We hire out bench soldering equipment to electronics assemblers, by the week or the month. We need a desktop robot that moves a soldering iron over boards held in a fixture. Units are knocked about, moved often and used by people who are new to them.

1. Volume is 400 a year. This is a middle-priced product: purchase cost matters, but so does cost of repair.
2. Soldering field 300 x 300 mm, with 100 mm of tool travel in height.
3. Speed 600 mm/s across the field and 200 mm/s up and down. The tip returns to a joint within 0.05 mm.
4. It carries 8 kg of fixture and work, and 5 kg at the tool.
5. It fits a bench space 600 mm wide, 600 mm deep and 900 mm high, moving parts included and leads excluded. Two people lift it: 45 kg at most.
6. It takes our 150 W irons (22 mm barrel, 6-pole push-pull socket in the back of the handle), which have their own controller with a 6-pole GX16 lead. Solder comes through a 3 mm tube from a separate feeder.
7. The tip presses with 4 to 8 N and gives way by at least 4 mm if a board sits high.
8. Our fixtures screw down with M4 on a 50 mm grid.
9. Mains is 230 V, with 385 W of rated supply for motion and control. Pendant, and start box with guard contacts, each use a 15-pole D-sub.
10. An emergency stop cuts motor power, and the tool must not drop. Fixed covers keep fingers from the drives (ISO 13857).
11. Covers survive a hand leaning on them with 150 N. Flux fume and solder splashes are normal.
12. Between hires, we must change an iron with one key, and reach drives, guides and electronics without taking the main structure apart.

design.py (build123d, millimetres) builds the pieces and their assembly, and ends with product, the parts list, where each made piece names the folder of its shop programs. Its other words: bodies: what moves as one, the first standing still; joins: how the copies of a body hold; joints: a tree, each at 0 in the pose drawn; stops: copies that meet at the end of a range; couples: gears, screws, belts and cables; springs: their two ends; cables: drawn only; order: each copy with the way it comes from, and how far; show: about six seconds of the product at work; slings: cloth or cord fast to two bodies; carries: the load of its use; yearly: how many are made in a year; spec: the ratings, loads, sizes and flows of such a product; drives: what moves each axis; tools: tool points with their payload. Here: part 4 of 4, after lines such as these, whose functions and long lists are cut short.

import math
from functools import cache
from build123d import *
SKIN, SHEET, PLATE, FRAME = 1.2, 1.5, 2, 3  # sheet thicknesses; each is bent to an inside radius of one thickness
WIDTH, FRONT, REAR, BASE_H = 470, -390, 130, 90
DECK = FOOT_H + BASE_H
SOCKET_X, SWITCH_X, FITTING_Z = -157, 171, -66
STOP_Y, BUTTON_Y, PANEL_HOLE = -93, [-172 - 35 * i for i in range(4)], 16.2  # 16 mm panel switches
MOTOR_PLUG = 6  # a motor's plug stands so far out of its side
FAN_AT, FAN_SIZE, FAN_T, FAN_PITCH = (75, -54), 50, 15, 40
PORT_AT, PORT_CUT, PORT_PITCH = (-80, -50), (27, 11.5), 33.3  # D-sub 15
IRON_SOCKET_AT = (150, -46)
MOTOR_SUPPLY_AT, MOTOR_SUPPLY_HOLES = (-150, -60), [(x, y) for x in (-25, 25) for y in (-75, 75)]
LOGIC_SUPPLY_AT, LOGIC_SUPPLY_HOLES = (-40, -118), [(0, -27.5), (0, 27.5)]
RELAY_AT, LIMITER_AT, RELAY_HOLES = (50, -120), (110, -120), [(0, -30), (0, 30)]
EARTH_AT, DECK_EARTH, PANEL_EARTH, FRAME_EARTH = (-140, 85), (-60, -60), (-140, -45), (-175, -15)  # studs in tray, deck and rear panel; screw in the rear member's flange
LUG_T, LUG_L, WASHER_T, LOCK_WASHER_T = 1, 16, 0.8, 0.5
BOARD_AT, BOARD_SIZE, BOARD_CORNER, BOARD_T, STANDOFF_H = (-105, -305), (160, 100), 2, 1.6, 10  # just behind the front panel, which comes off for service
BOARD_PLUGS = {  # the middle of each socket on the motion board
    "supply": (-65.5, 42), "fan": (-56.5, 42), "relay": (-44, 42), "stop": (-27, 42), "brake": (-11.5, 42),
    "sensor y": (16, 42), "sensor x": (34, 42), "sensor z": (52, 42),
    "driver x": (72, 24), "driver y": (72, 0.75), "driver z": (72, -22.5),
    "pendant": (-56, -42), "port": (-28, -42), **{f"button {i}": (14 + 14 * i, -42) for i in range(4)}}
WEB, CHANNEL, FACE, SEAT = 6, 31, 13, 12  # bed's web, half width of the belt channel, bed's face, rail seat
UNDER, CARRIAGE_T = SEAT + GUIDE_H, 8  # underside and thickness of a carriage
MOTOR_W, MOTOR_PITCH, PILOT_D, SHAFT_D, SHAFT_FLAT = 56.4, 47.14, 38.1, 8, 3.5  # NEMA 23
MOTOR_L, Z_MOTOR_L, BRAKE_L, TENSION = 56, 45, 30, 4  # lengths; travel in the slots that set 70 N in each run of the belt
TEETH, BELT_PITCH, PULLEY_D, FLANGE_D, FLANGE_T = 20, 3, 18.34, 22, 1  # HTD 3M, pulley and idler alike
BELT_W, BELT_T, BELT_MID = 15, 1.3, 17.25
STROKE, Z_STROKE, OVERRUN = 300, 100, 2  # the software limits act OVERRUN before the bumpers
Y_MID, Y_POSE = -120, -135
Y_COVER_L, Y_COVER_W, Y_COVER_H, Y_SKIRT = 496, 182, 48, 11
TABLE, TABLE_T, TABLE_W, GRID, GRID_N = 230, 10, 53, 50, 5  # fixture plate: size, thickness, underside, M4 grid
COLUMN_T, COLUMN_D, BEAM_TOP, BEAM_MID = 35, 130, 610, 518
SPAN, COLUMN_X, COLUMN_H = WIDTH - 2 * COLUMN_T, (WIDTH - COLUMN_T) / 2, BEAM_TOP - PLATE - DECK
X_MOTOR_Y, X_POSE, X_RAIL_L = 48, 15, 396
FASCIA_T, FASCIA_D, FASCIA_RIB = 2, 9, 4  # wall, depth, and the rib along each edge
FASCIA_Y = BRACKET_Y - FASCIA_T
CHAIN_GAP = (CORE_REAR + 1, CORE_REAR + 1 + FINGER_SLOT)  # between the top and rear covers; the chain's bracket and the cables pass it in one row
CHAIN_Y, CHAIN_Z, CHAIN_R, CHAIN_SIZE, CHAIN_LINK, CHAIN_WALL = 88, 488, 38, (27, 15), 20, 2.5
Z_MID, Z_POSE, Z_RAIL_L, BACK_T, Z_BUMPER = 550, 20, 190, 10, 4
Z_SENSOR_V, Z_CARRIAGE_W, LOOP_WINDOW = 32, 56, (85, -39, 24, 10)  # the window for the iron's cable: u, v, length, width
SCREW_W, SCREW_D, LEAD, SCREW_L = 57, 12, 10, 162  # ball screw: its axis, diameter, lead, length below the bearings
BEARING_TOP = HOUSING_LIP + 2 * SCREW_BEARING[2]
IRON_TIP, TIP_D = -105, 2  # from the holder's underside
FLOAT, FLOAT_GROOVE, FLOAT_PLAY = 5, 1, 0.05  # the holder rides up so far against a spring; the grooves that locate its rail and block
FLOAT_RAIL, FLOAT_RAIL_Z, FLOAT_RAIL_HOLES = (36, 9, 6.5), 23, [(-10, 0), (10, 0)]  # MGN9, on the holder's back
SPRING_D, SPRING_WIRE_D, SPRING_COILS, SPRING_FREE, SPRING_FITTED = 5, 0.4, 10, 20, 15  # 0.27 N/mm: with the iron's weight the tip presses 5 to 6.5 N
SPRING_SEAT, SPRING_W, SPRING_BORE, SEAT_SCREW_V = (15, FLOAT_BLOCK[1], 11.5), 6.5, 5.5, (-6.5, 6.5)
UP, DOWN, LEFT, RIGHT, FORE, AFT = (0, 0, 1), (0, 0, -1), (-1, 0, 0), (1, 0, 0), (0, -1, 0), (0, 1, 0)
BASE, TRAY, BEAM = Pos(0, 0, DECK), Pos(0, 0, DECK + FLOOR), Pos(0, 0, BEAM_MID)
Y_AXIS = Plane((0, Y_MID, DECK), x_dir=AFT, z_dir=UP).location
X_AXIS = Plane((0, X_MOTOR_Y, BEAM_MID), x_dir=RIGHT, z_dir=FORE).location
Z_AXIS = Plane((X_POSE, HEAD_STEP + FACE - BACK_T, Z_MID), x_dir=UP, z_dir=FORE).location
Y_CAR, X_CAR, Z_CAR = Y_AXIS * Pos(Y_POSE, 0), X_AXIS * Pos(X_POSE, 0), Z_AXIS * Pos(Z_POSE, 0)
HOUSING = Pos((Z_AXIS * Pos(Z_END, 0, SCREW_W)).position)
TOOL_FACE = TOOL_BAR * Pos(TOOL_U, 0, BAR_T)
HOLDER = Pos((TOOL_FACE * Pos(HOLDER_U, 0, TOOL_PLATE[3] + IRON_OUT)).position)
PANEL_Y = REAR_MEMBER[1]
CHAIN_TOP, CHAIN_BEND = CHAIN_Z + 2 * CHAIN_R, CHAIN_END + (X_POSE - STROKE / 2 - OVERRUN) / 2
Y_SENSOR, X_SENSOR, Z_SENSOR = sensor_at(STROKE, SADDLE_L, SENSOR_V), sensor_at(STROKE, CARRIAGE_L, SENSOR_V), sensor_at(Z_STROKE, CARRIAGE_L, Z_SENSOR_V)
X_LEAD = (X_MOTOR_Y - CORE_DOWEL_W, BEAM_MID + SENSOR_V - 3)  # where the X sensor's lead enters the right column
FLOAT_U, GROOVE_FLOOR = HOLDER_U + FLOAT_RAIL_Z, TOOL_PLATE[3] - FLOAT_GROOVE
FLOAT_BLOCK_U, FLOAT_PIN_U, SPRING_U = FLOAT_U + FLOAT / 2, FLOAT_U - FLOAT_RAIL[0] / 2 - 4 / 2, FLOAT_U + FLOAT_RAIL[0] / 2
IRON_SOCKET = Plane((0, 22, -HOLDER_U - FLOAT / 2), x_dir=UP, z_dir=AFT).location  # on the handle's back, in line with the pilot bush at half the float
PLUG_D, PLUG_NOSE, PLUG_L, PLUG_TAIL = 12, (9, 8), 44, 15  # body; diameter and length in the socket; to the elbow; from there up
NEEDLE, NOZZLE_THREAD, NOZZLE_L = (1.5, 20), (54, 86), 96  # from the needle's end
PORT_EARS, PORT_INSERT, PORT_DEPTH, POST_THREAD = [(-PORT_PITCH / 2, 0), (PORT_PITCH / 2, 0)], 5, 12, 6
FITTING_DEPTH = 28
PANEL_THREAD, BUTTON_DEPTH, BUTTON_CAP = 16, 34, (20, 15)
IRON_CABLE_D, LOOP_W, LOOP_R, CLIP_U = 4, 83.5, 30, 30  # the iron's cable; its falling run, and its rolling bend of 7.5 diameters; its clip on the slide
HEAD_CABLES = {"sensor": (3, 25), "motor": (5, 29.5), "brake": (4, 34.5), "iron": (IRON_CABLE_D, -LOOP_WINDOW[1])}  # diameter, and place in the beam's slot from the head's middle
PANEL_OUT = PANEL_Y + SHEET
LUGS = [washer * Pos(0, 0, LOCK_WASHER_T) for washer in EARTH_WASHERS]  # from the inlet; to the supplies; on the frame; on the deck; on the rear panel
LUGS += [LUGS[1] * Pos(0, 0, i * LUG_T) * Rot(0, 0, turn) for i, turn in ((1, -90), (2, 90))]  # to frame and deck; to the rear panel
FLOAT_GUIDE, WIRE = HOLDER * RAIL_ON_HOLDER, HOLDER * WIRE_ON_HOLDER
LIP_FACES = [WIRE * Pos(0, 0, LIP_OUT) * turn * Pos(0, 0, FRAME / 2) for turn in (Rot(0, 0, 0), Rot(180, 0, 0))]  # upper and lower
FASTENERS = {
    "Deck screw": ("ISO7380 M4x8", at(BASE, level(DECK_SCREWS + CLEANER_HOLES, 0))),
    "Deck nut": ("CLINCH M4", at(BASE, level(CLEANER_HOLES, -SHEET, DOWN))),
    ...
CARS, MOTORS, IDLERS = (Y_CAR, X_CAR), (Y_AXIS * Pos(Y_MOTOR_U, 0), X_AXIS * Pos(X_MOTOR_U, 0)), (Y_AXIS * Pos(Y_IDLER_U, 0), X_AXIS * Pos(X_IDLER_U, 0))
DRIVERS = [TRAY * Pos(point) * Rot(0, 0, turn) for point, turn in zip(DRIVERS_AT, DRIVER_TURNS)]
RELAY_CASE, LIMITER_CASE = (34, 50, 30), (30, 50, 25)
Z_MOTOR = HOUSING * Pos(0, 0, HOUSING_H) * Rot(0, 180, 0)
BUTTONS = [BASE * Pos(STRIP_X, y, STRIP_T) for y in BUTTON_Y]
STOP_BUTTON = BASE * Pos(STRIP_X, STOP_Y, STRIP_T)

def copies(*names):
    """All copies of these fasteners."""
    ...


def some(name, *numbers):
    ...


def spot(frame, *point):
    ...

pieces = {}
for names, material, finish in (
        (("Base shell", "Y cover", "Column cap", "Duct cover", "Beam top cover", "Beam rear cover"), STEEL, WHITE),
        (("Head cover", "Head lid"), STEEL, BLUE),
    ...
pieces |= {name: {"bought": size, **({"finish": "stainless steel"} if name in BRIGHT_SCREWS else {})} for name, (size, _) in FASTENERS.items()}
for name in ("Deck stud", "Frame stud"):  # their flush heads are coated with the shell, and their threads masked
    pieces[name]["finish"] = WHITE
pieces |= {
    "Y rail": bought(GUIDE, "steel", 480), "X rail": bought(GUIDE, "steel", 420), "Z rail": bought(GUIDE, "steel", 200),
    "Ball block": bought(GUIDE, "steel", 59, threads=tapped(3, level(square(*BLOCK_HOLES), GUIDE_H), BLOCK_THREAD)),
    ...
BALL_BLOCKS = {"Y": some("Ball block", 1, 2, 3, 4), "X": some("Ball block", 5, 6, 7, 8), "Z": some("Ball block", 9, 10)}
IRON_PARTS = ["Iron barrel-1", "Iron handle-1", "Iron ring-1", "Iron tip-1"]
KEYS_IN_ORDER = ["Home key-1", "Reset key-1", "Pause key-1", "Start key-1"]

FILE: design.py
bodies = {
    "frame": ["Base shell-1"],
    "table": ["Y saddle-1", "Riser-1", "Riser-2", "Fixture plate-1", "Belt clamp-1", "Clamp plate-1", "Sensor flag-1", *BALL_BLOCKS["Y"],
              *copies("Y block screw", "Y flag screw", "Y clamp screw", "Y belt screw", "Riser screw", "Table dowel", "Table screw")],
    "head": ["X carriage-1", "Belt clamp-2", "Clamp plate-2", "Sensor flag-2", *BALL_BLOCKS["X"], *some("X bumper", 1, 2), "Chain bracket-1", "Eye grommet-1", "Back plate-1", "Z rail-1", "Z stop-1", "Z guard-1", "Screw housing-1",
             "Home sensor-3", "Lead sleeve-3", "Loop grommet-1", *some("Screw outer ring", 1, 2), "Bearing retainer-1", "Z stator-1", "Z brake-1", "Head cover-1", "Head lid-1", "Feed arm-1", "Tube clamp-1",
             *copies("X block screw", "X flag screw", "X clamp screw", "X belt screw", "Chain end nut", "Chain end screw", "Chain bracket screw", "Carriage dowel", "Back plate screw", "Z rail screw", "Z sensor screw",
                     "Housing dowel", "Housing screw", "Retainer screw", "Z motor screw", "Z stop screw", "Z guard screw", "Z bumper", "Head cover screw", "Feed arm screw", "Tube clamp screw")],
    "slide": ["Z carriage-1", "Nut block-1", "Ball nut-1", "Z slide-1", "Tool bar-1", "Pilot bush-1", "Tool plate-1", "Cable clip-1", "Float block-1", "Spring seat-1", "Float spring-1", "Sensor flag-3", *BALL_BLOCKS["Z"],
              *copies("Z block screw", "Z flag screw", "Ball nut screw", "Nut block dowel", "Nut block screw", "Slide screw", "Tool dowel", "Tool bar screw", "Tool plate screw",
                      "Float pin", "Float block screw", "Spring seat screw")],
    "iron": ["Iron holder-1", *IRON_PARTS, "Iron plug-1", "Float rail-1", "Wire guide-1", "Wire nozzle-1", *some("Nozzle washer", 1, 2), *copies("Holder screw", "Pinch screw", "Wire guide screw", "Nozzle nut")],
    "y rotor": ["Rotor-1", "Pulley-1", *copies("Y pulley screw")], "y idler": ["Idler-1"],
    "x rotor": ["Rotor-2", "Pulley-2", *copies("X pulley screw")], "x idler": ["Idler-2"],
    "z rotor": ["Z rotor-1", "Coupling-1", "Ball screw-1", "Screw collar-1", "Lock nut-1", *some("Screw inner ring", 1, 2)],
}


def joined(names, to, how):
    return [[name, to, how] for name in names]


joins = [
    *[[f"Stringer-{n}", member, "weld"] for n in (1, 2) for member in ("Rear member-1", "Front member-1")],  # MIG fillets
    ["Head lid-1", "Head cover-1", "weld"],  # TIG tacks, dressed flush
    ["Control strip-1", "Base shell-1", "glue"],
    *joined(copies("Deck nut", "Deck stud", "Frame stud"), "Base shell-1", "press"), *joined(copies("Rear panel nut", "Panel stud"), "Rear panel-1", "press"),
    *joined(copies("Tray side nut", "Tray nut", "Standoff", "Earth stud"), "Base tray-1", "press"),
    *joined(["Pendant socket-1", "Mains switch-1"], "Front panel-1", "snap"),
    *joined(copies("Frame nut") + some("Bed nut", 3, 4), "Rear member-1", "press"), *joined(some("Bed nut", 1, 2), "Front member-1", "press"),
    *[[nut, f"Cover bracket-{i // 2 + 1}", "press"] for i, nut in enumerate(copies("Bracket nut"))],
    *joined(copies("Chain anchor nut"), "Chain tray-1", "press"), *joined(copies("Chain end nut"), "Chain bracket-1", "press"),
    ["Eye grommet-1", "Chain bracket-1", "press"], ["Loop grommet-1", "Back plate-1", "glue"], ["Cable clip-1", "Z slide-1", "glue"],
    *joined(copies("Table dowel"), "Riser-1", "press"), *joined(copies("Bed dowel"), "Y bed-1", "press"),
    ["Column dowel-1", "Left column-1", "press"], ["Column dowel-2", "Right column-1", "press"],
    *joined(copies("Nut block dowel"), "Nut block-1", "press"), ["Tool dowel-1", "Tool bar-1", "press"], ["Float pin-1", "Tool plate-1", "press"],
    *joined(copies("Beam dowel"), "Beam core-1", "press"), *joined(copies("Carriage dowel"), "X carriage-1", "press"), *joined(copies("Housing dowel"), "Screw housing-1", "press"),
    *joined(some("Hole plug", 1, 2, 3, 4), "Left column-1", "snap"), *joined(some("Hole plug", 5, 6, 7, 8), "Right column-1", "snap"),
    ["Deck grommet-1", "Rear member-1", "press"], ["Column grommet-1", "Right column-1", "press"],
    ["Lead sleeve-1", "Y bed-1", "press"], ["Lead sleeve-2", "Beam core-1", "press"], ["Lead sleeve-3", "Back plate-1", "press"],
    ["Duct grommet-1", "Right column-1", "glue"], ["Iron plug-1", "Iron handle-1", "snap"],
    *joined(some("X bumper", 1, 2), "X carriage-1", "glue"), ["Z bumper-1", "Z stop-1", "glue"], ["Z bumper-2", "Screw housing-1", "glue"],
    ["Coupling-1", "Ball screw-1", "clamp"], ["Coupling-1", "Z rotor-1", "clamp"], ["Iron holder-1", "Iron barrel-1", "clamp"],
]

TRAVEL = {"y": (Y_POSE, STROKE / 2 + OVERRUN), "x": (X_POSE, STROKE / 2 + OVERRUN), "z": (Z_POSE, Z_STROKE / 2 + OVERRUN)}
RANGE = {name: [-half - pose, half - pose] for name, (pose, half) in TRAVEL.items()}
joints = [
    {"name": "y", "type": "slide", "on": "frame", "moves": "table", "at": spot(Y_CAR, 0, 0, UNDER), "axis": AFT, "range": RANGE["y"]},
    {"name": "x", "type": "slide", "on": "frame", "moves": "head", "at": spot(X_CAR, 0, 0, UNDER), "axis": RIGHT, "range": RANGE["x"]},
    {"name": "z", "type": "slide", "on": "head", "moves": "slide", "at": spot(Z_CAR, 0, 0, UNDER), "axis": UP, "range": RANGE["z"]},
    {"name": "float", "type": "slide", "on": "slide", "moves": "iron", "at": spot(FLOAT_GUIDE, 0, 0, FLOAT_RAIL[2]), "axis": UP, "range": [0, FLOAT]},
    *[{"name": f"{name} {wheel}", "type": "hinge", "on": "frame", "moves": f"{name} {wheel}", "at": spot(places[i], 0, 0, BELT_MID), "axis": out}
      for i, (name, out) in enumerate((("y", UP), ("x", FORE))) for wheel, places in (("rotor", MOTORS), ("idler", IDLERS))],
    {"name": "z rotor", "type": "hinge", "on": "head", "moves": "z rotor", "at": spot(HOUSING, 0, 0, BEARING_TOP), "axis": UP},
]
STOPS = {"y": ("Y saddle-1", some("Y bumper", 1, 2)), "z": ("Z carriage-1", some("Z bumper", 1, 2))}
stops = [*[{"joint": name, "at": end, "between": [carriage, bumper]} for name, (carriage, bumpers) in STOPS.items() for end, bumper in zip(RANGE[name], bumpers)],
         *[{"joint": "x", "at": end, "between": [bumper, column]} for end, bumper, column in zip(RANGE["x"], some("X bumper", 1, 2), ("Left column-1", "Right column-1"))],
         *[{"joint": "float", "at": end, "between": ["Float rail-1", stop]} for end, stop in ((0, "Float pin-1"), (FLOAT, "Spring seat-1"))]]
springs = [{"copy": "Float spring-1", "from": ["iron", spot(TOOL_FACE, SPRING_U, 0, GROOVE_FLOOR + SPRING_W)], "to": ["slide", spot(TOOL_FACE, SPRING_U + SPRING_FITTED, 0, GROOVE_FLOOR + SPRING_W)]}]
couples = [
    *[{"follows": f"{name} rotor", "drive": name, "ratio": -360 / (TEETH * BELT_PITCH), "between": [f"Belt clamp-{n}", f"Pulley-{n}"], "belt": f"{name.upper()} belt-1"} for name, n in (("y", 1), ("x", 2))],
    *[{"follows": f"{name} idler", "drive": f"{name} rotor", "between": [f"Idler-{n}", f"Pulley-{n}"], "belt": f"{name.upper()} belt-1"} for name, n in (("y", 1), ("x", 2))],
    {"follows": "z rotor", "drive": "z", "ratio": -360 / LEAD, "between": ["Ball screw-1", "Ball nut-1"], "unit": True},
]
# Belts: 0.7 N m at 600 rpm and 1.3 N m at rest, on a 9.55 mm pitch radius. Screw: 0.35 N m at 1200 rpm and 0.9 N m at rest, on a 10 mm lead at 90%.
drives = [
    {"joint": "y", "by": ["Stator-1", "Rotor-1"], "rated": 70, "peak": 130, "speed": 600},
    {"joint": "x", "by": ["Stator-2", "Rotor-2"], "rated": 70, "peak": 130, "speed": 600},
    {"joint": "z", "by": ["Z stator-1", "Z rotor-1"], "rated": 195, "peak": 500, "speed": 200, "brake": True},
]


def put(names, way=None, travel=30):
    names = [names] if isinstance(names, str) else names
    return {"put": names, "from": list(way), "travel": travel} if way else {"put": names}


def fasten(*names, travel=30):
    """Steps that bring these fasteners in along their own axes, those that point the same way together."""
    steps = {}
    for name in names:
        back = -1 if FASTENERS[name][0].split()[0] in ("STANDOFF", "STUD", "FOOT") else 1
        for copy, place in zip(copies(name), FASTENERS[name][1]):
            steps.setdefault((name, tuple(round(back * c, 4) + 0 for c in place.z_axis.direction)), []).append(copy)
    return [put(group, way, travel) for (_, way), group in steps.items()]


def group(name, steps, way, travel):
    return [{"group": name, "steps": steps}, put(f"@{name}", way, travel)]


def belt_axis_steps(name, n, out, carriage_steps):
    """The belt is clamped before the rails stand in the driver's way. The motor is then drawn along its slots to 70 N a run, and screwed tight from the belt's side."""
    back, side = [-c for c in out], AFT if name == "Y" else RIGHT
    return [
        *group(f"{name} motor", [put([f"Stator-{n}", f"Rotor-{n}"]), put(f"Pulley-{n}", out), *fasten(f"{name} pulley screw")], back, 70),
        put(f"Idler foot-{n}", out), put([f"Idler-{n}", f"Idler inner ring-{n}"], out), put(f"Idler shim-{n}", out), *fasten(f"{name} idler screw"),
        {"put": [f"{name} belt-1"], "in_place": "wound"},  # an endless belt: the idler goes into its loop before it is screwed down
        put(f"Belt clamp-{n}", out), put(f"Clamp plate-{n}", side), *fasten(f"{name} belt screw", f"{name} motor washer", f"{name} motor screw"),
        put(some(f"{name} rail", 1, 2), out), *fasten(f"{name} rail screw"), put(BALL_BLOCKS[name], side, 520),
        put(f"Lead sleeve-{n}", out), put(f"Home sensor-{n}", out), *fasten(f"{name} sensor screw"),
        *group(f"{name} carriage", [*carriage_steps, put(f"Sensor flag-{n}", back), *fasten(f"{name} flag screw")], out, 60),
        *fasten(f"{name} block screw", f"{name} clamp screw")]


def column_steps(n, side, inward):
    pair = 2 * n - 1, 2 * n
    return [put(f"{side} column-1"), put(f"Column dowel-{n}", DOWN), put(f"Fascia post-{n}", inward), put(some("Post screw", *pair), inward, 40),
            *group(f"bracket {n}", [put(f"Cover bracket-{n}"), put(some("Bracket nut", *pair), FORE)], inward, 30), put(some("Bracket screw", *pair), inward),
            put(f"Column cap-{n}", UP), put(some("Cap screw", *pair), UP)]


DOWN_WIRE = [round(c, 4) for c in LIP_FACES[1].z_axis.direction]
order = [
    put("Base shell-1"), *fasten("Deck nut", "Deck stud", "Frame stud"), *[put(name, DOWN) for name in ("Lock washer-4", "Earth lug-4", "Earth nut-3")],
    *group("frame", [put("Rear member-1"), put(some("Stringer", 1, 2), FORE), put("Front member-1", FORE), *fasten("Frame nut", "Bed nut"),
                     put("Lock washer-3", FORE), put("Earth lug-3", FORE), *fasten("Earth screw")], DOWN, 110),
    *fasten("Deck screw", "Frame washer", "Frame stud nut"), put("Deck grommet-1", UP),
    put("Control strip-1", UP), put(["Stop button-1", "Stop mushroom-1"], UP, 45),
    *[put([f"Button-{i + 1}", key], UP, 45) for i, key in enumerate(KEYS_IN_ORDER)], put(some("Panel nut", 1, 2, 3, 4, 5), DOWN, 100),
    *group("Y axis", [
        put("Y bed-1"), *fasten("Bed dowel"),
        *belt_axis_steps("Y", 1, UP, [put("Y saddle-1"), put(some("Riser", 1, 2), UP), *fasten("Riser screw", "Table dowel")]),
        *[step for n, inward in ((1, AFT), (2, FORE)) for step in group(f"Y end {n}", [put(f"End block-{n}"), put(f"Y bumper-{n}", inward)], UP, 40)],
        *fasten("End block screw", travel=40)], UP, 90),
    *fasten("Bed screw"), put("Cover spine-1", UP), put("Y cover-1", UP, 70), *fasten("Y cover screw"), put("Fixture plate-1", UP), *fasten("Table screw"),
    *group("bridge", [
        put("Beam core-1"), *fasten("Beam dowel"),
        *belt_axis_steps("X", 2, FORE, [put("X carriage-1"), *fasten("Carriage dowel"), put("X bumper-1", LEFT), put("X bumper-2", RIGHT)]),
        *group("chain tray", [put("Chain tray-1"), *fasten("Chain anchor nut")], AFT, 30), *fasten("Chain tray screw"),
        *group("left column", column_steps(1, "Left", RIGHT), LEFT, 60),
        *group("right column", [*column_steps(2, "Right", LEFT), put(["Column grommet-1", "Duct grommet-1"], LEFT)], RIGHT, 60),
        *fasten("Beam screw", travel=60), put(some("Hole plug", 1, 2, 3, 4), LEFT), put(some("Hole plug", 5, 6, 7, 8), RIGHT)], UP, 40),
    *fasten("Column screw", travel=110),
    put("Beam top cover-1", UP), *fasten("Top cover screw"),
    *group("Z axis", [
        put("Back plate-1"), put("Z rail-1", FORE), *fasten("Z rail screw"), put(BALL_BLOCKS["Z"], DOWN, 190),
        put("Z stop-1", FORE), *fasten("Z stop screw"), put("Lead sleeve-3", FORE), put("Home sensor-3", FORE), *fasten("Z sensor screw"),
        *group("Z carriage", [put("Z carriage-1"), put("Sensor flag-3", AFT), *fasten("Z flag screw")], FORE, 40), *fasten("Z block screw"),
        *group("Z drive", [
            put("Screw housing-1"), *fasten("Housing dowel"),
            *[put([f"Screw inner ring-{n}", f"Screw outer ring-{n}"], UP, 70) for n in (1, 2)], put("Bearing retainer-1", UP, 60), *fasten("Retainer screw", travel=60),
            *group("ball screw", [put(["Ball screw-1", "Ball nut-1"]), *group("nut block", [put("Nut block-1"), *fasten("Nut block dowel")], DOWN, 130), *fasten("Ball nut screw")], DOWN, 60),
            put("Screw collar-1", UP, 60), put("Lock nut-1", UP, 60), put("Coupling-1", UP, 60),
            put(["Z stator-1", "Z rotor-1", "Z brake-1"], UP), *fasten("Z motor screw", travel=90)], FORE, 60),
        *fasten("Housing screw"), *fasten("Nut block screw", travel=60), *fasten("Z bumper", travel=10)], FORE, 60),
    *fasten("Back plate screw"), put("Z guard-1", DOWN, 50), *fasten("Z guard screw"),
    *group("chain bracket", [put("Chain bracket-1"), *fasten("Chain end nut")], AFT, 140), *fasten("Chain bracket screw"),
    put("Drag chain-1", AFT, 60), *fasten("Chain anchor screw", "Chain end screw", travel=10), put("Eye grommet-1", UP), put("Loop grommet-1", AFT),
    *group("slide", [put("Z slide-1"), put("Cable clip-1", LEFT)], FORE, 60), *fasten("Slide screw"),
    put("Pilot bush-1", FORE), *group("tool bar", [put("Tool bar-1"), *fasten("Tool dowel")], FORE, 30), *fasten("Tool bar screw"),
    *group("chassis", [
        put("Base tray-1"), *fasten("Tray side nut", "Tray nut", "Standoff", "Earth stud"), put(some("Foot", 1, 2, 3, 4), DOWN), *fasten("Foot nut"),
        put(["Motor supply-1", "Logic supply-1", *some("Stepper driver", 1, 2, 3), "Stop relay-1", "Inrush limiter-1", "Motion board-1", "Lock washer-1"], UP, 40),
        *fasten("Motor supply washer", "Motor supply screw", "Logic supply screw", "Unit screw", "Board screw"),
        *[put(name, UP) for name in ("Earth lug-1", "Earth nut-1", "Lock washer-2", "Earth lug-2", "Earth lug-6", "Earth lug-7", "Earth nut-2")]], DOWN, 60),
    *fasten("Tray screw"),
    *group("rear", [
        put("Rear panel-1"), *fasten("Rear panel nut", "Panel stud"), *[put(name, FORE) for name in ("Lock washer-5", "Earth lug-5", "Earth nut-4")],
        put(["Mains inlet-1", "Iron socket-1"], AFT, 70), put(["IO port-1", "Fan-1", "Panel nut-6"], FORE, 40), put(some("Port post", 1, 2), AFT),
        *fasten("Inlet screw", "Fan screw", "Inlet nut", "Fan nut")], AFT, 80),
    *fasten("Rear panel screw", "Rear panel foot screw"),
    # Board and drivers are plugged in, and later serviced, through the open front
    *group("front", [put("Front panel-1"), put("Pendant socket-1", FORE, 40), put(["Mains switch-1", "Mains rocker-1"], FORE, 40)], FORE, 50),
    put(some("Lock washer", 6, 7), LEFT), put(some("Lock washer", 8, 9), RIGHT), *fasten("Front panel screw"),
    put("Duct cover-1", RIGHT), put("Duct cover-2", LEFT), *fasten("Duct screw"),
    put("Beam rear cover-1", AFT, 110), *fasten("Rear cover screw", "Soffit screw"),
    *group("hood", [put("Head cover-1"), put("Head lid-1", UP, 200)], UP, 330), *fasten("Head cover screw"),
    *group("arm", [put("Feed arm-1"), put("Tube clamp-1", FORE), *fasten("Tube clamp screw")], LEFT, 30), *fasten("Feed arm screw"),
    {"put": ["Beam fascia-1"], "path": [[0, -FASCIA_Y - FASCIA_D - 0.3, 0], [WIDTH, 0, 0]]}, *fasten("Fascia screw"),
    *group("tool", [
        put("Tool plate-1"), *fasten("Float pin"),
        *group("holder", [put("Iron holder-1"), put("Float rail-1", AFT), *fasten("Holder screw"), put("Float block-1", UP, 40)], FORE, 30), *fasten("Float block screw"),
        put("Float spring-1", UP), put("Spring seat-1", UP), *fasten("Spring seat screw"),
        *group("wire guide", [
            put("Wire nozzle-1"), *[put(name, DOWN_WIRE, NOZZLE_L) for name in ("Nozzle nut-1", "Nozzle washer-1", "Wire guide-1", "Nozzle washer-2", "Nozzle nut-2")]], DOWN, 40),
        *fasten("Wire guide screw")], FORE, 100),
    *fasten("Tool plate screw"), put(IRON_PARTS, UP, 160), *fasten("Pinch screw"), put("Iron plug-1", AFT, 45),
]


def cable(d, finish, *legs):
    """A cable along straight runs; each leg is a body and its corners (x, y, z, and a bend radius if not the least)."""
    corners = [(body, Vector(point[:3]), point[3] if len(point) > 3 else 3.3 * d) for body, *points in legs for point in points]
    ways = [(b[1] - a[1]).normalized() for a, b in zip(corners, corners[1:])]
    through = [(*corners[0][:2], ways[0])]
    for (body, point, radius), before, after in zip(corners[1:], ways, ways[1:]):
        cut = radius * math.tan(math.radians(before.get_angle(after)) / 2)
        through += [(body, point - before * cut, before), (body, point + after * cut, after)]
    through.append((*corners[-1][:2], ways[-1]))
    through = [b for a, b in zip([None] + through, through) if not a or (a[1] - b[1]).length > 1]
    return {"d": d, "finish": finish, "through": [[body, [round(c, 2) for c in point], [round(c, 3) for c in way]] for body, point, way in through]}


def hop(start, z, *onward):
    """Up or down from a terminal to height z, along by the corners between, and down or up to the last."""
    *corners, end = onward
    return [start, (*start[:2], z), *[(x, y, z) for x, y in corners], (*end[:2], z), end]


def plug(name):
    return spot(TRAY * Pos(BOARD_AT), *BOARD_PLUGS[name], STANDOFF_H - SHEET + BOARD_T)


def strip_terminal(supply, length, x):
    return spot(TRAY * Pos(supply), x, 7.5 - length / 2, 18)


def driver_terminal(axis, what):
    return spot(DRIVERS["xyz".index(axis)], -32, {"signal": -30, "power": 14, "motor": 38}[what], 22)


def relay_terminal(x, y):
    return spot(TRAY * Pos(RELAY_AT), x, y, RELAY_CASE[2])


def limiter_terminal(x, y):
    return spot(TRAY * Pos(LIMITER_AT), x, y, LIMITER_CASE[2])


def to_head(name, finish, y, base_run, head_run, *more):
    """From the base up the right column's duct, under the X motor, round the drag chain in lane y, and up through the beam's slot and the chain bracket's eye."""
    d, x = HEAD_CABLES[name]
    duct, low, turn, rise, slot = COLUMN_X + 3.5, 476, CHAIN_BEND - CHAIN_R, X_POSE + x, sum(CHAIN_GAP) / 2
    return cable(d, finish, ("frame", *base_run, (duct, y, base_run[-1][2]), (duct, y, low), (75, y, low), (45, y, CHAIN_Z), (turn, y, CHAIN_Z, CHAIN_R)),
                 ("head", (turn, y, CHAIN_TOP, CHAIN_R), (rise, y, CHAIN_TOP), (rise, slot, BEAM_TOP - 10), (rise, slot, head_run[0][2]), *head_run), *more)


def down_to(terminal, z, *corners):
    return [terminal, (*terminal[:2], z), *[(x, y, z) for x, y in corners]]


BLACK, GREY, RED, EARTH = "black rubber", "grey plastic", "red plastic", "#8fb52a plastic"
MAINS_IN, SWITCH_BACK, LOOP_X = PANEL_OUT - 55, FRONT + FITTING_DEPTH, X_POSE - LOOP_WINDOW[1]
Z_MOTOR_PLUG, BRAKE_PLUG = spot(Z_MOTOR, 0, MOTOR_W / 2 + MOTOR_PLUG, 7 - Z_MOTOR_L), spot(Z_MOTOR, 0, 29, -Z_MOTOR_L - 15)
Y_MOTOR_PLUG, X_MOTOR_PLUG = (spot(motor, -MOTOR_W / 2 - MOTOR_PLUG, 0, 7 - MOTOR_L) for motor in MOTORS)
Y_LEAD_END, X_LEAD_END, Z_LEAD_END = spot(Y_AXIS, *Y_SENSOR, FACE), spot(X_AXIS, *X_SENSOR, FACE), spot(Z_AXIS, *Z_SENSOR, FACE)
IRON_PLUG, LOOP_Z, LOOP_Y, LOOP_TOP = spot(HOLDER * IRON_SOCKET, PLUG_TAIL, 0, PLUG_L), Z_MID + LOOP_WINDOW[0], spot(Z_AXIS, 0, 0, LOOP_W)[1], 735
KEY_ENDS, STOP_END = [spot(place, 0, 0, -BUTTON_DEPTH) for place in BUTTONS[::-1]], spot(STOP_BUTTON, 0, 0, -BUTTON_DEPTH)
LUG_ENDS = [spot(lug, LUG_L, 0, 2) for lug in LUGS]
motor_strip, logic_strip = (lambda x: strip_terminal(MOTOR_SUPPLY_AT, 215, x)), (lambda x: strip_terminal(LOGIC_SUPPLY_AT, 99, x))

# Rails:
#   mains 100-240 V, 4 A: inlet with fuse and filter > both poles of the rocker switch > both supplies; earth from the inlet to a stud in the tray, and on to both supplies, the frame, the deck and the rear panel
#     the front panel is earthed through toothed washers, and the bridge through the column screws, whose seats are masked
#   36 V, 9.7 A: motor supply > both contacts of the stop relay > inrush limiter (14 A at most) > three drivers (2.8 + 2.8 + 2.5 A at most), on 1.5 mm2
#   24 V, 1.5 A: logic supply > motion board (fused) > fan 0.1 A, three sensors, and through the stop loop to the relay's coil 0.1 A and the brake 0.2 A
#   5 V and 3.3 V: made on the board, for the drivers' inputs and the controller
# Loads and inputs:
#   X, Y and Z motors: drivers 1, 2 and 3, four cores of 0.5 mm2 each; step, direction, enable and ready on the board's three driver sockets, of 6, 7 and 8 poles
#   stop loop: one contact of the button and one of a guard on the I/O port on each side of the relay's coil (two links in the port's plug stand in for a guard);
#     the board reads the loop and the relay's force-guided contact, and won't start unless that has dropped
#   Z brake: the board's brake output, dead unless the stop loop is shut and all three drivers are ready; home sensors: the board's three sensor inputs, three cores each, plugged at both ends
#   four keys, pendant socket and I/O port: their own sockets on the board; no plug of supply, fan, relay, stop, brake or a driver fits another's socket
#   iron: heater, sensor and earth from the socket on the rear panel, where its controller plugs in, to the plug in its handle; the I/O port enables that controller, on the stop loop's 24 V
cables = [
    cable(6, BLACK, ("frame", (-192, MAINS_IN, 62), (-192, 45, 62), (-218, 10, 62), (-218, -110, 62), (-218, -160, 44), (-218, -200, 44), (SWITCH_X + 7, -200, 44), (SWITCH_X + 7, SWITCH_BACK, 44))),
    cable(6, BLACK, ("frame", (SWITCH_X - 7, SWITCH_BACK, 30), (SWITCH_X - 7, -200, 30), (-188, -200, 30), (-188, -167.5, 30))),
    cable(5, BLACK, ("frame", (-176, -167.5, 28), (-176, -186, 28), (-66, -186, 28), (-66, -167.5, 28))),
    cable(2.5, EARTH, ("frame", (-185, MAINS_IN, 44), (-185, 60, 44), (-185, 60, LUG_ENDS[0][2]), (-185, *LUG_ENDS[0][1:]), LUG_ENDS[0])),
    cable(2.5, EARTH, ("frame", LUG_ENDS[1], (-105, EARTH_AT[1], LUG_ENDS[1][2]), (-105, EARTH_AT[1], 51), (-105, -100, 51), (-164, -130, 51), (*motor_strip(-14)[:2], 51), motor_strip(-14))),
    cable(2.5, EARTH, ("frame", LUG_ENDS[5], (EARTH_AT[0], 56, LUG_ENDS[5][2]), (EARTH_AT[0], 56, 70), (-142, LUG_ENDS[2][1], 70), (-142, *LUG_ENDS[2][1:]), LUG_ENDS[2])),
    cable(2.5, EARTH, ("frame", LUG_ENDS[5], (EARTH_AT[0], 53, LUG_ENDS[5][2]), (EARTH_AT[0], 53, 67), (-25, DECK_EARTH[1], 67), (-25, *LUG_ENDS[3][1:]), LUG_ENDS[3])),
    cable(2.5, EARTH, ("frame", LUG_ENDS[1], (-99, EARTH_AT[1], LUG_ENDS[1][2]), (-99, EARTH_AT[1], 51), (-99, -140, 51), (*logic_strip(-12)[:2], 51), logic_strip(-12))),
    cable(2.5, EARTH, ("frame", LUG_ENDS[6], (*LUG_ENDS[4][:2], LUG_ENDS[6][2]), LUG_ENDS[4])),
    cable(5, RED, ("frame", *hop(motor_strip(38), 66, (-112, -125), relay_terminal(-8, -5)))),
    cable(5, RED, ("frame", *hop(relay_terminal(8, -5), 66, limiter_terminal(-8, -5)))),
    cable(4, RED, ("frame", *hop(limiter_terminal(8, 16), 66, (118, 10), driver_terminal("x", "power")))),
    cable(4, RED, ("frame", *hop(limiter_terminal(0, -18), 65, (72, -250), driver_terminal("y", "power")))),
    cable(4, RED, ("frame", *hop(limiter_terminal(8, -12), 65, (154, -250), driver_terminal("z", "power")))),
    cable(4, RED, ("frame", *hop(logic_strip(20), 50, plug("supply")))),
    cable(4, GREY, ("frame", *hop(plug("relay"), 66, (-149, -228), (42, -178), relay_terminal(-8, -20)))),
    cable(4, GREY, ("frame", *hop(plug("stop"), 56, (-132, -222), (158, -222), (158, STOP_Y), STOP_END))),
    cable(4, GREY, ("frame", *down_to(plug("fan"), 61, (-161.5, -218), (-75, -180), (-75, -70), (53, -70), (53, 40)), (53, 85, 40), (53, PANEL_Y - FAN_T, 40))),
    cable(4, GREY, ("frame", *hop(plug("driver x"), 61, (82, -200), (82, 5), driver_terminal("x", "signal")))),
    cable(4, GREY, ("frame", *hop(plug("driver y"), 56, (10, -303), (57, -270), driver_terminal("y", "signal")))),
    cable(4, GREY, ("frame", *hop(plug("driver z"), 56, (100, -325), (130, -270), driver_terminal("z", "signal")))),
    *[cable(4, GREY, ("frame", *down_to(plug(f"button {i}"), 70 - 5 * i, (180 - 5 * i, plug(f"button {i}")[1])), (180 - 5 * i, end[1], 56), (*end[:2], 56), end)) for i, end in enumerate(KEY_ENDS)],
    cable(4, GREY, ("frame", *down_to(plug("pendant"), 71, (-161, -300)), (-155, -300, 43), (-150, -330, 43), (-150, SWITCH_BACK, 43))),
    cable(5, GREY, ("frame", *down_to(plug("port"), 72, (-140, -300), (-140, -215), (-87, -160), (-87, 30)), (-87, 80, DECK + PORT_AT[1]), (-87, PANEL_Y - PORT_DEPTH, DECK + PORT_AT[1]))),
    cable(5, BLACK, ("frame", *down_to(driver_terminal("y", "motor"), 72, (20, -280), (0, -200), (0, -60)), (0, -10, Y_MOTOR_PLUG[2]), Y_MOTOR_PLUG)),
    cable(3, GREY, ("frame", *hop(plug("sensor y"), 72, (Y_LEAD_END[0], -203), Y_LEAD_END))),
    cable(5, BLACK, ("frame", *down_to(driver_terminal("x", "motor"), 70, (212, 68)), (212, 68, 250), (212, 90, 300), (212, 90, 468), (110, X_MOTOR_PLUG[1], 468), (110, *X_MOTOR_PLUG[1:]), X_MOTOR_PLUG)),
    cable(3, GREY, ("frame", *down_to(plug("sensor x"), 78, (48, -170), (48, 10)), (48, X_LEAD[0], 70), (219, X_LEAD[0], 70), (219, *X_LEAD), (X_LEAD_END[0] - 2, *X_LEAD), X_LEAD_END)),
    to_head("sensor", GREY, 79, down_to(plug("sensor z"), 78, (52, -178), (60, 50), (100, 79)), [(Z_LEAD_END[0], 20, Z_LEAD_END[2]), Z_LEAD_END]),
    to_head("motor", BLACK, 83.2, down_to(driver_terminal("z", "motor"), 76, (186, -295), (186, -60)) + [(186, 83.2, 62)], [(X_POSE, 20, Z_MOTOR_PLUG[2]), Z_MOTOR_PLUG]),
    to_head("brake", GREY, 88, down_to(plug("brake"), 78, (-116.5, -235), (40, -160), (40, 88)), [(X_POSE, 20, BRAKE_PLUG[2]), BRAKE_PLUG]),
    to_head("iron", BLACK, 92.3, [(IRON_SOCKET_AT[0], PANEL_OUT - 18, DECK + IRON_SOCKET_AT[1]), (IRON_SOCKET_AT[0], 92.3, DECK + IRON_SOCKET_AT[1])],
            [(LOOP_X, LOOP_Y + 2 * LOOP_R, LOOP_Z, 3 * IRON_CABLE_D), (LOOP_X, LOOP_Y + 2 * LOOP_R, LOOP_TOP, LOOP_R)],
            ("slide", (LOOP_X, LOOP_Y, LOOP_TOP, LOOP_R), (LOOP_X, LOOP_Y, 520, LOOP_R)), ("iron", (*IRON_PLUG[:2], 460, LOOP_R), IRON_PLUG)),
]

TOUCH, PRESS = -62, 2
DAB = [{"move": {"z": TOUCH}, "seconds": 0.4}, {"move": {"z": TOUCH - PRESS, "float": PRESS}, "seconds": 0.1}, {"move": {"z": TOUCH, "float": 0}, "seconds": 0.1}, {"move": {"z": -30}, "seconds": 0.3}]
show = [
    {"move": {"y": 200, "x": -90, "z": 10}, "seconds": 1.1}, *DAB, {"move": {"x": 70}, "seconds": 0.6}, *DAB,
    {"move": {"y": 50}, "seconds": 0.6}, {"move": {"z": TOUCH}, "seconds": 0.4}, {"move": {"x": -90}, "seconds": 1, "steady": True},
    {"move": {"z": 0}, "seconds": 0.4}, {"move": {"x": 0, "y": 0}, "seconds": 0.6},
]

product = {
    "name": "Desktop Cartesian soldering robot, 300 x 300 x 100",
    "yearly": 400,
    "pieces": pieces, "bodies": bodies, "joins": joins, "joints": joints, "stops": stops, "springs": springs, "couples": couples, "drives": drives,
    "tools": [{"on": "Iron tip-1", "at": spot(HOLDER, 0, 0, IRON_TIP), "payload_kg": 5}, {"on": "Fixture plate-1", "at": spot(Y_CAR, 0, 0, TABLE_W + TABLE_T), "payload_kg": 8}],
    "carries": [{"on": ["Fixture plate-1"], "newtons": 80}],
    "slings": [["Drag chain-1", "frame", "head"]],
    "cables": cables, "order": order, "show": show,
    "spec": {"grams": 41000,
             "volts": 230, "watts": 385,  # both supplies; the iron's 150 W come from its own controller
             "hot": {"Iron tip-1": 380},
             "loads": [{"on": "Y cover-1", "newtons": 150, "way": DOWN, "at": spot(Y_AXIS, 0, 0, Y_COVER_H)},  # a hand that leans on a cover
                       {"on": "Beam fascia-1", "newtons": 150, "way": AFT, "at": [-SPAN / 4, FASCIA_Y, BEAM_MID]}]},
}
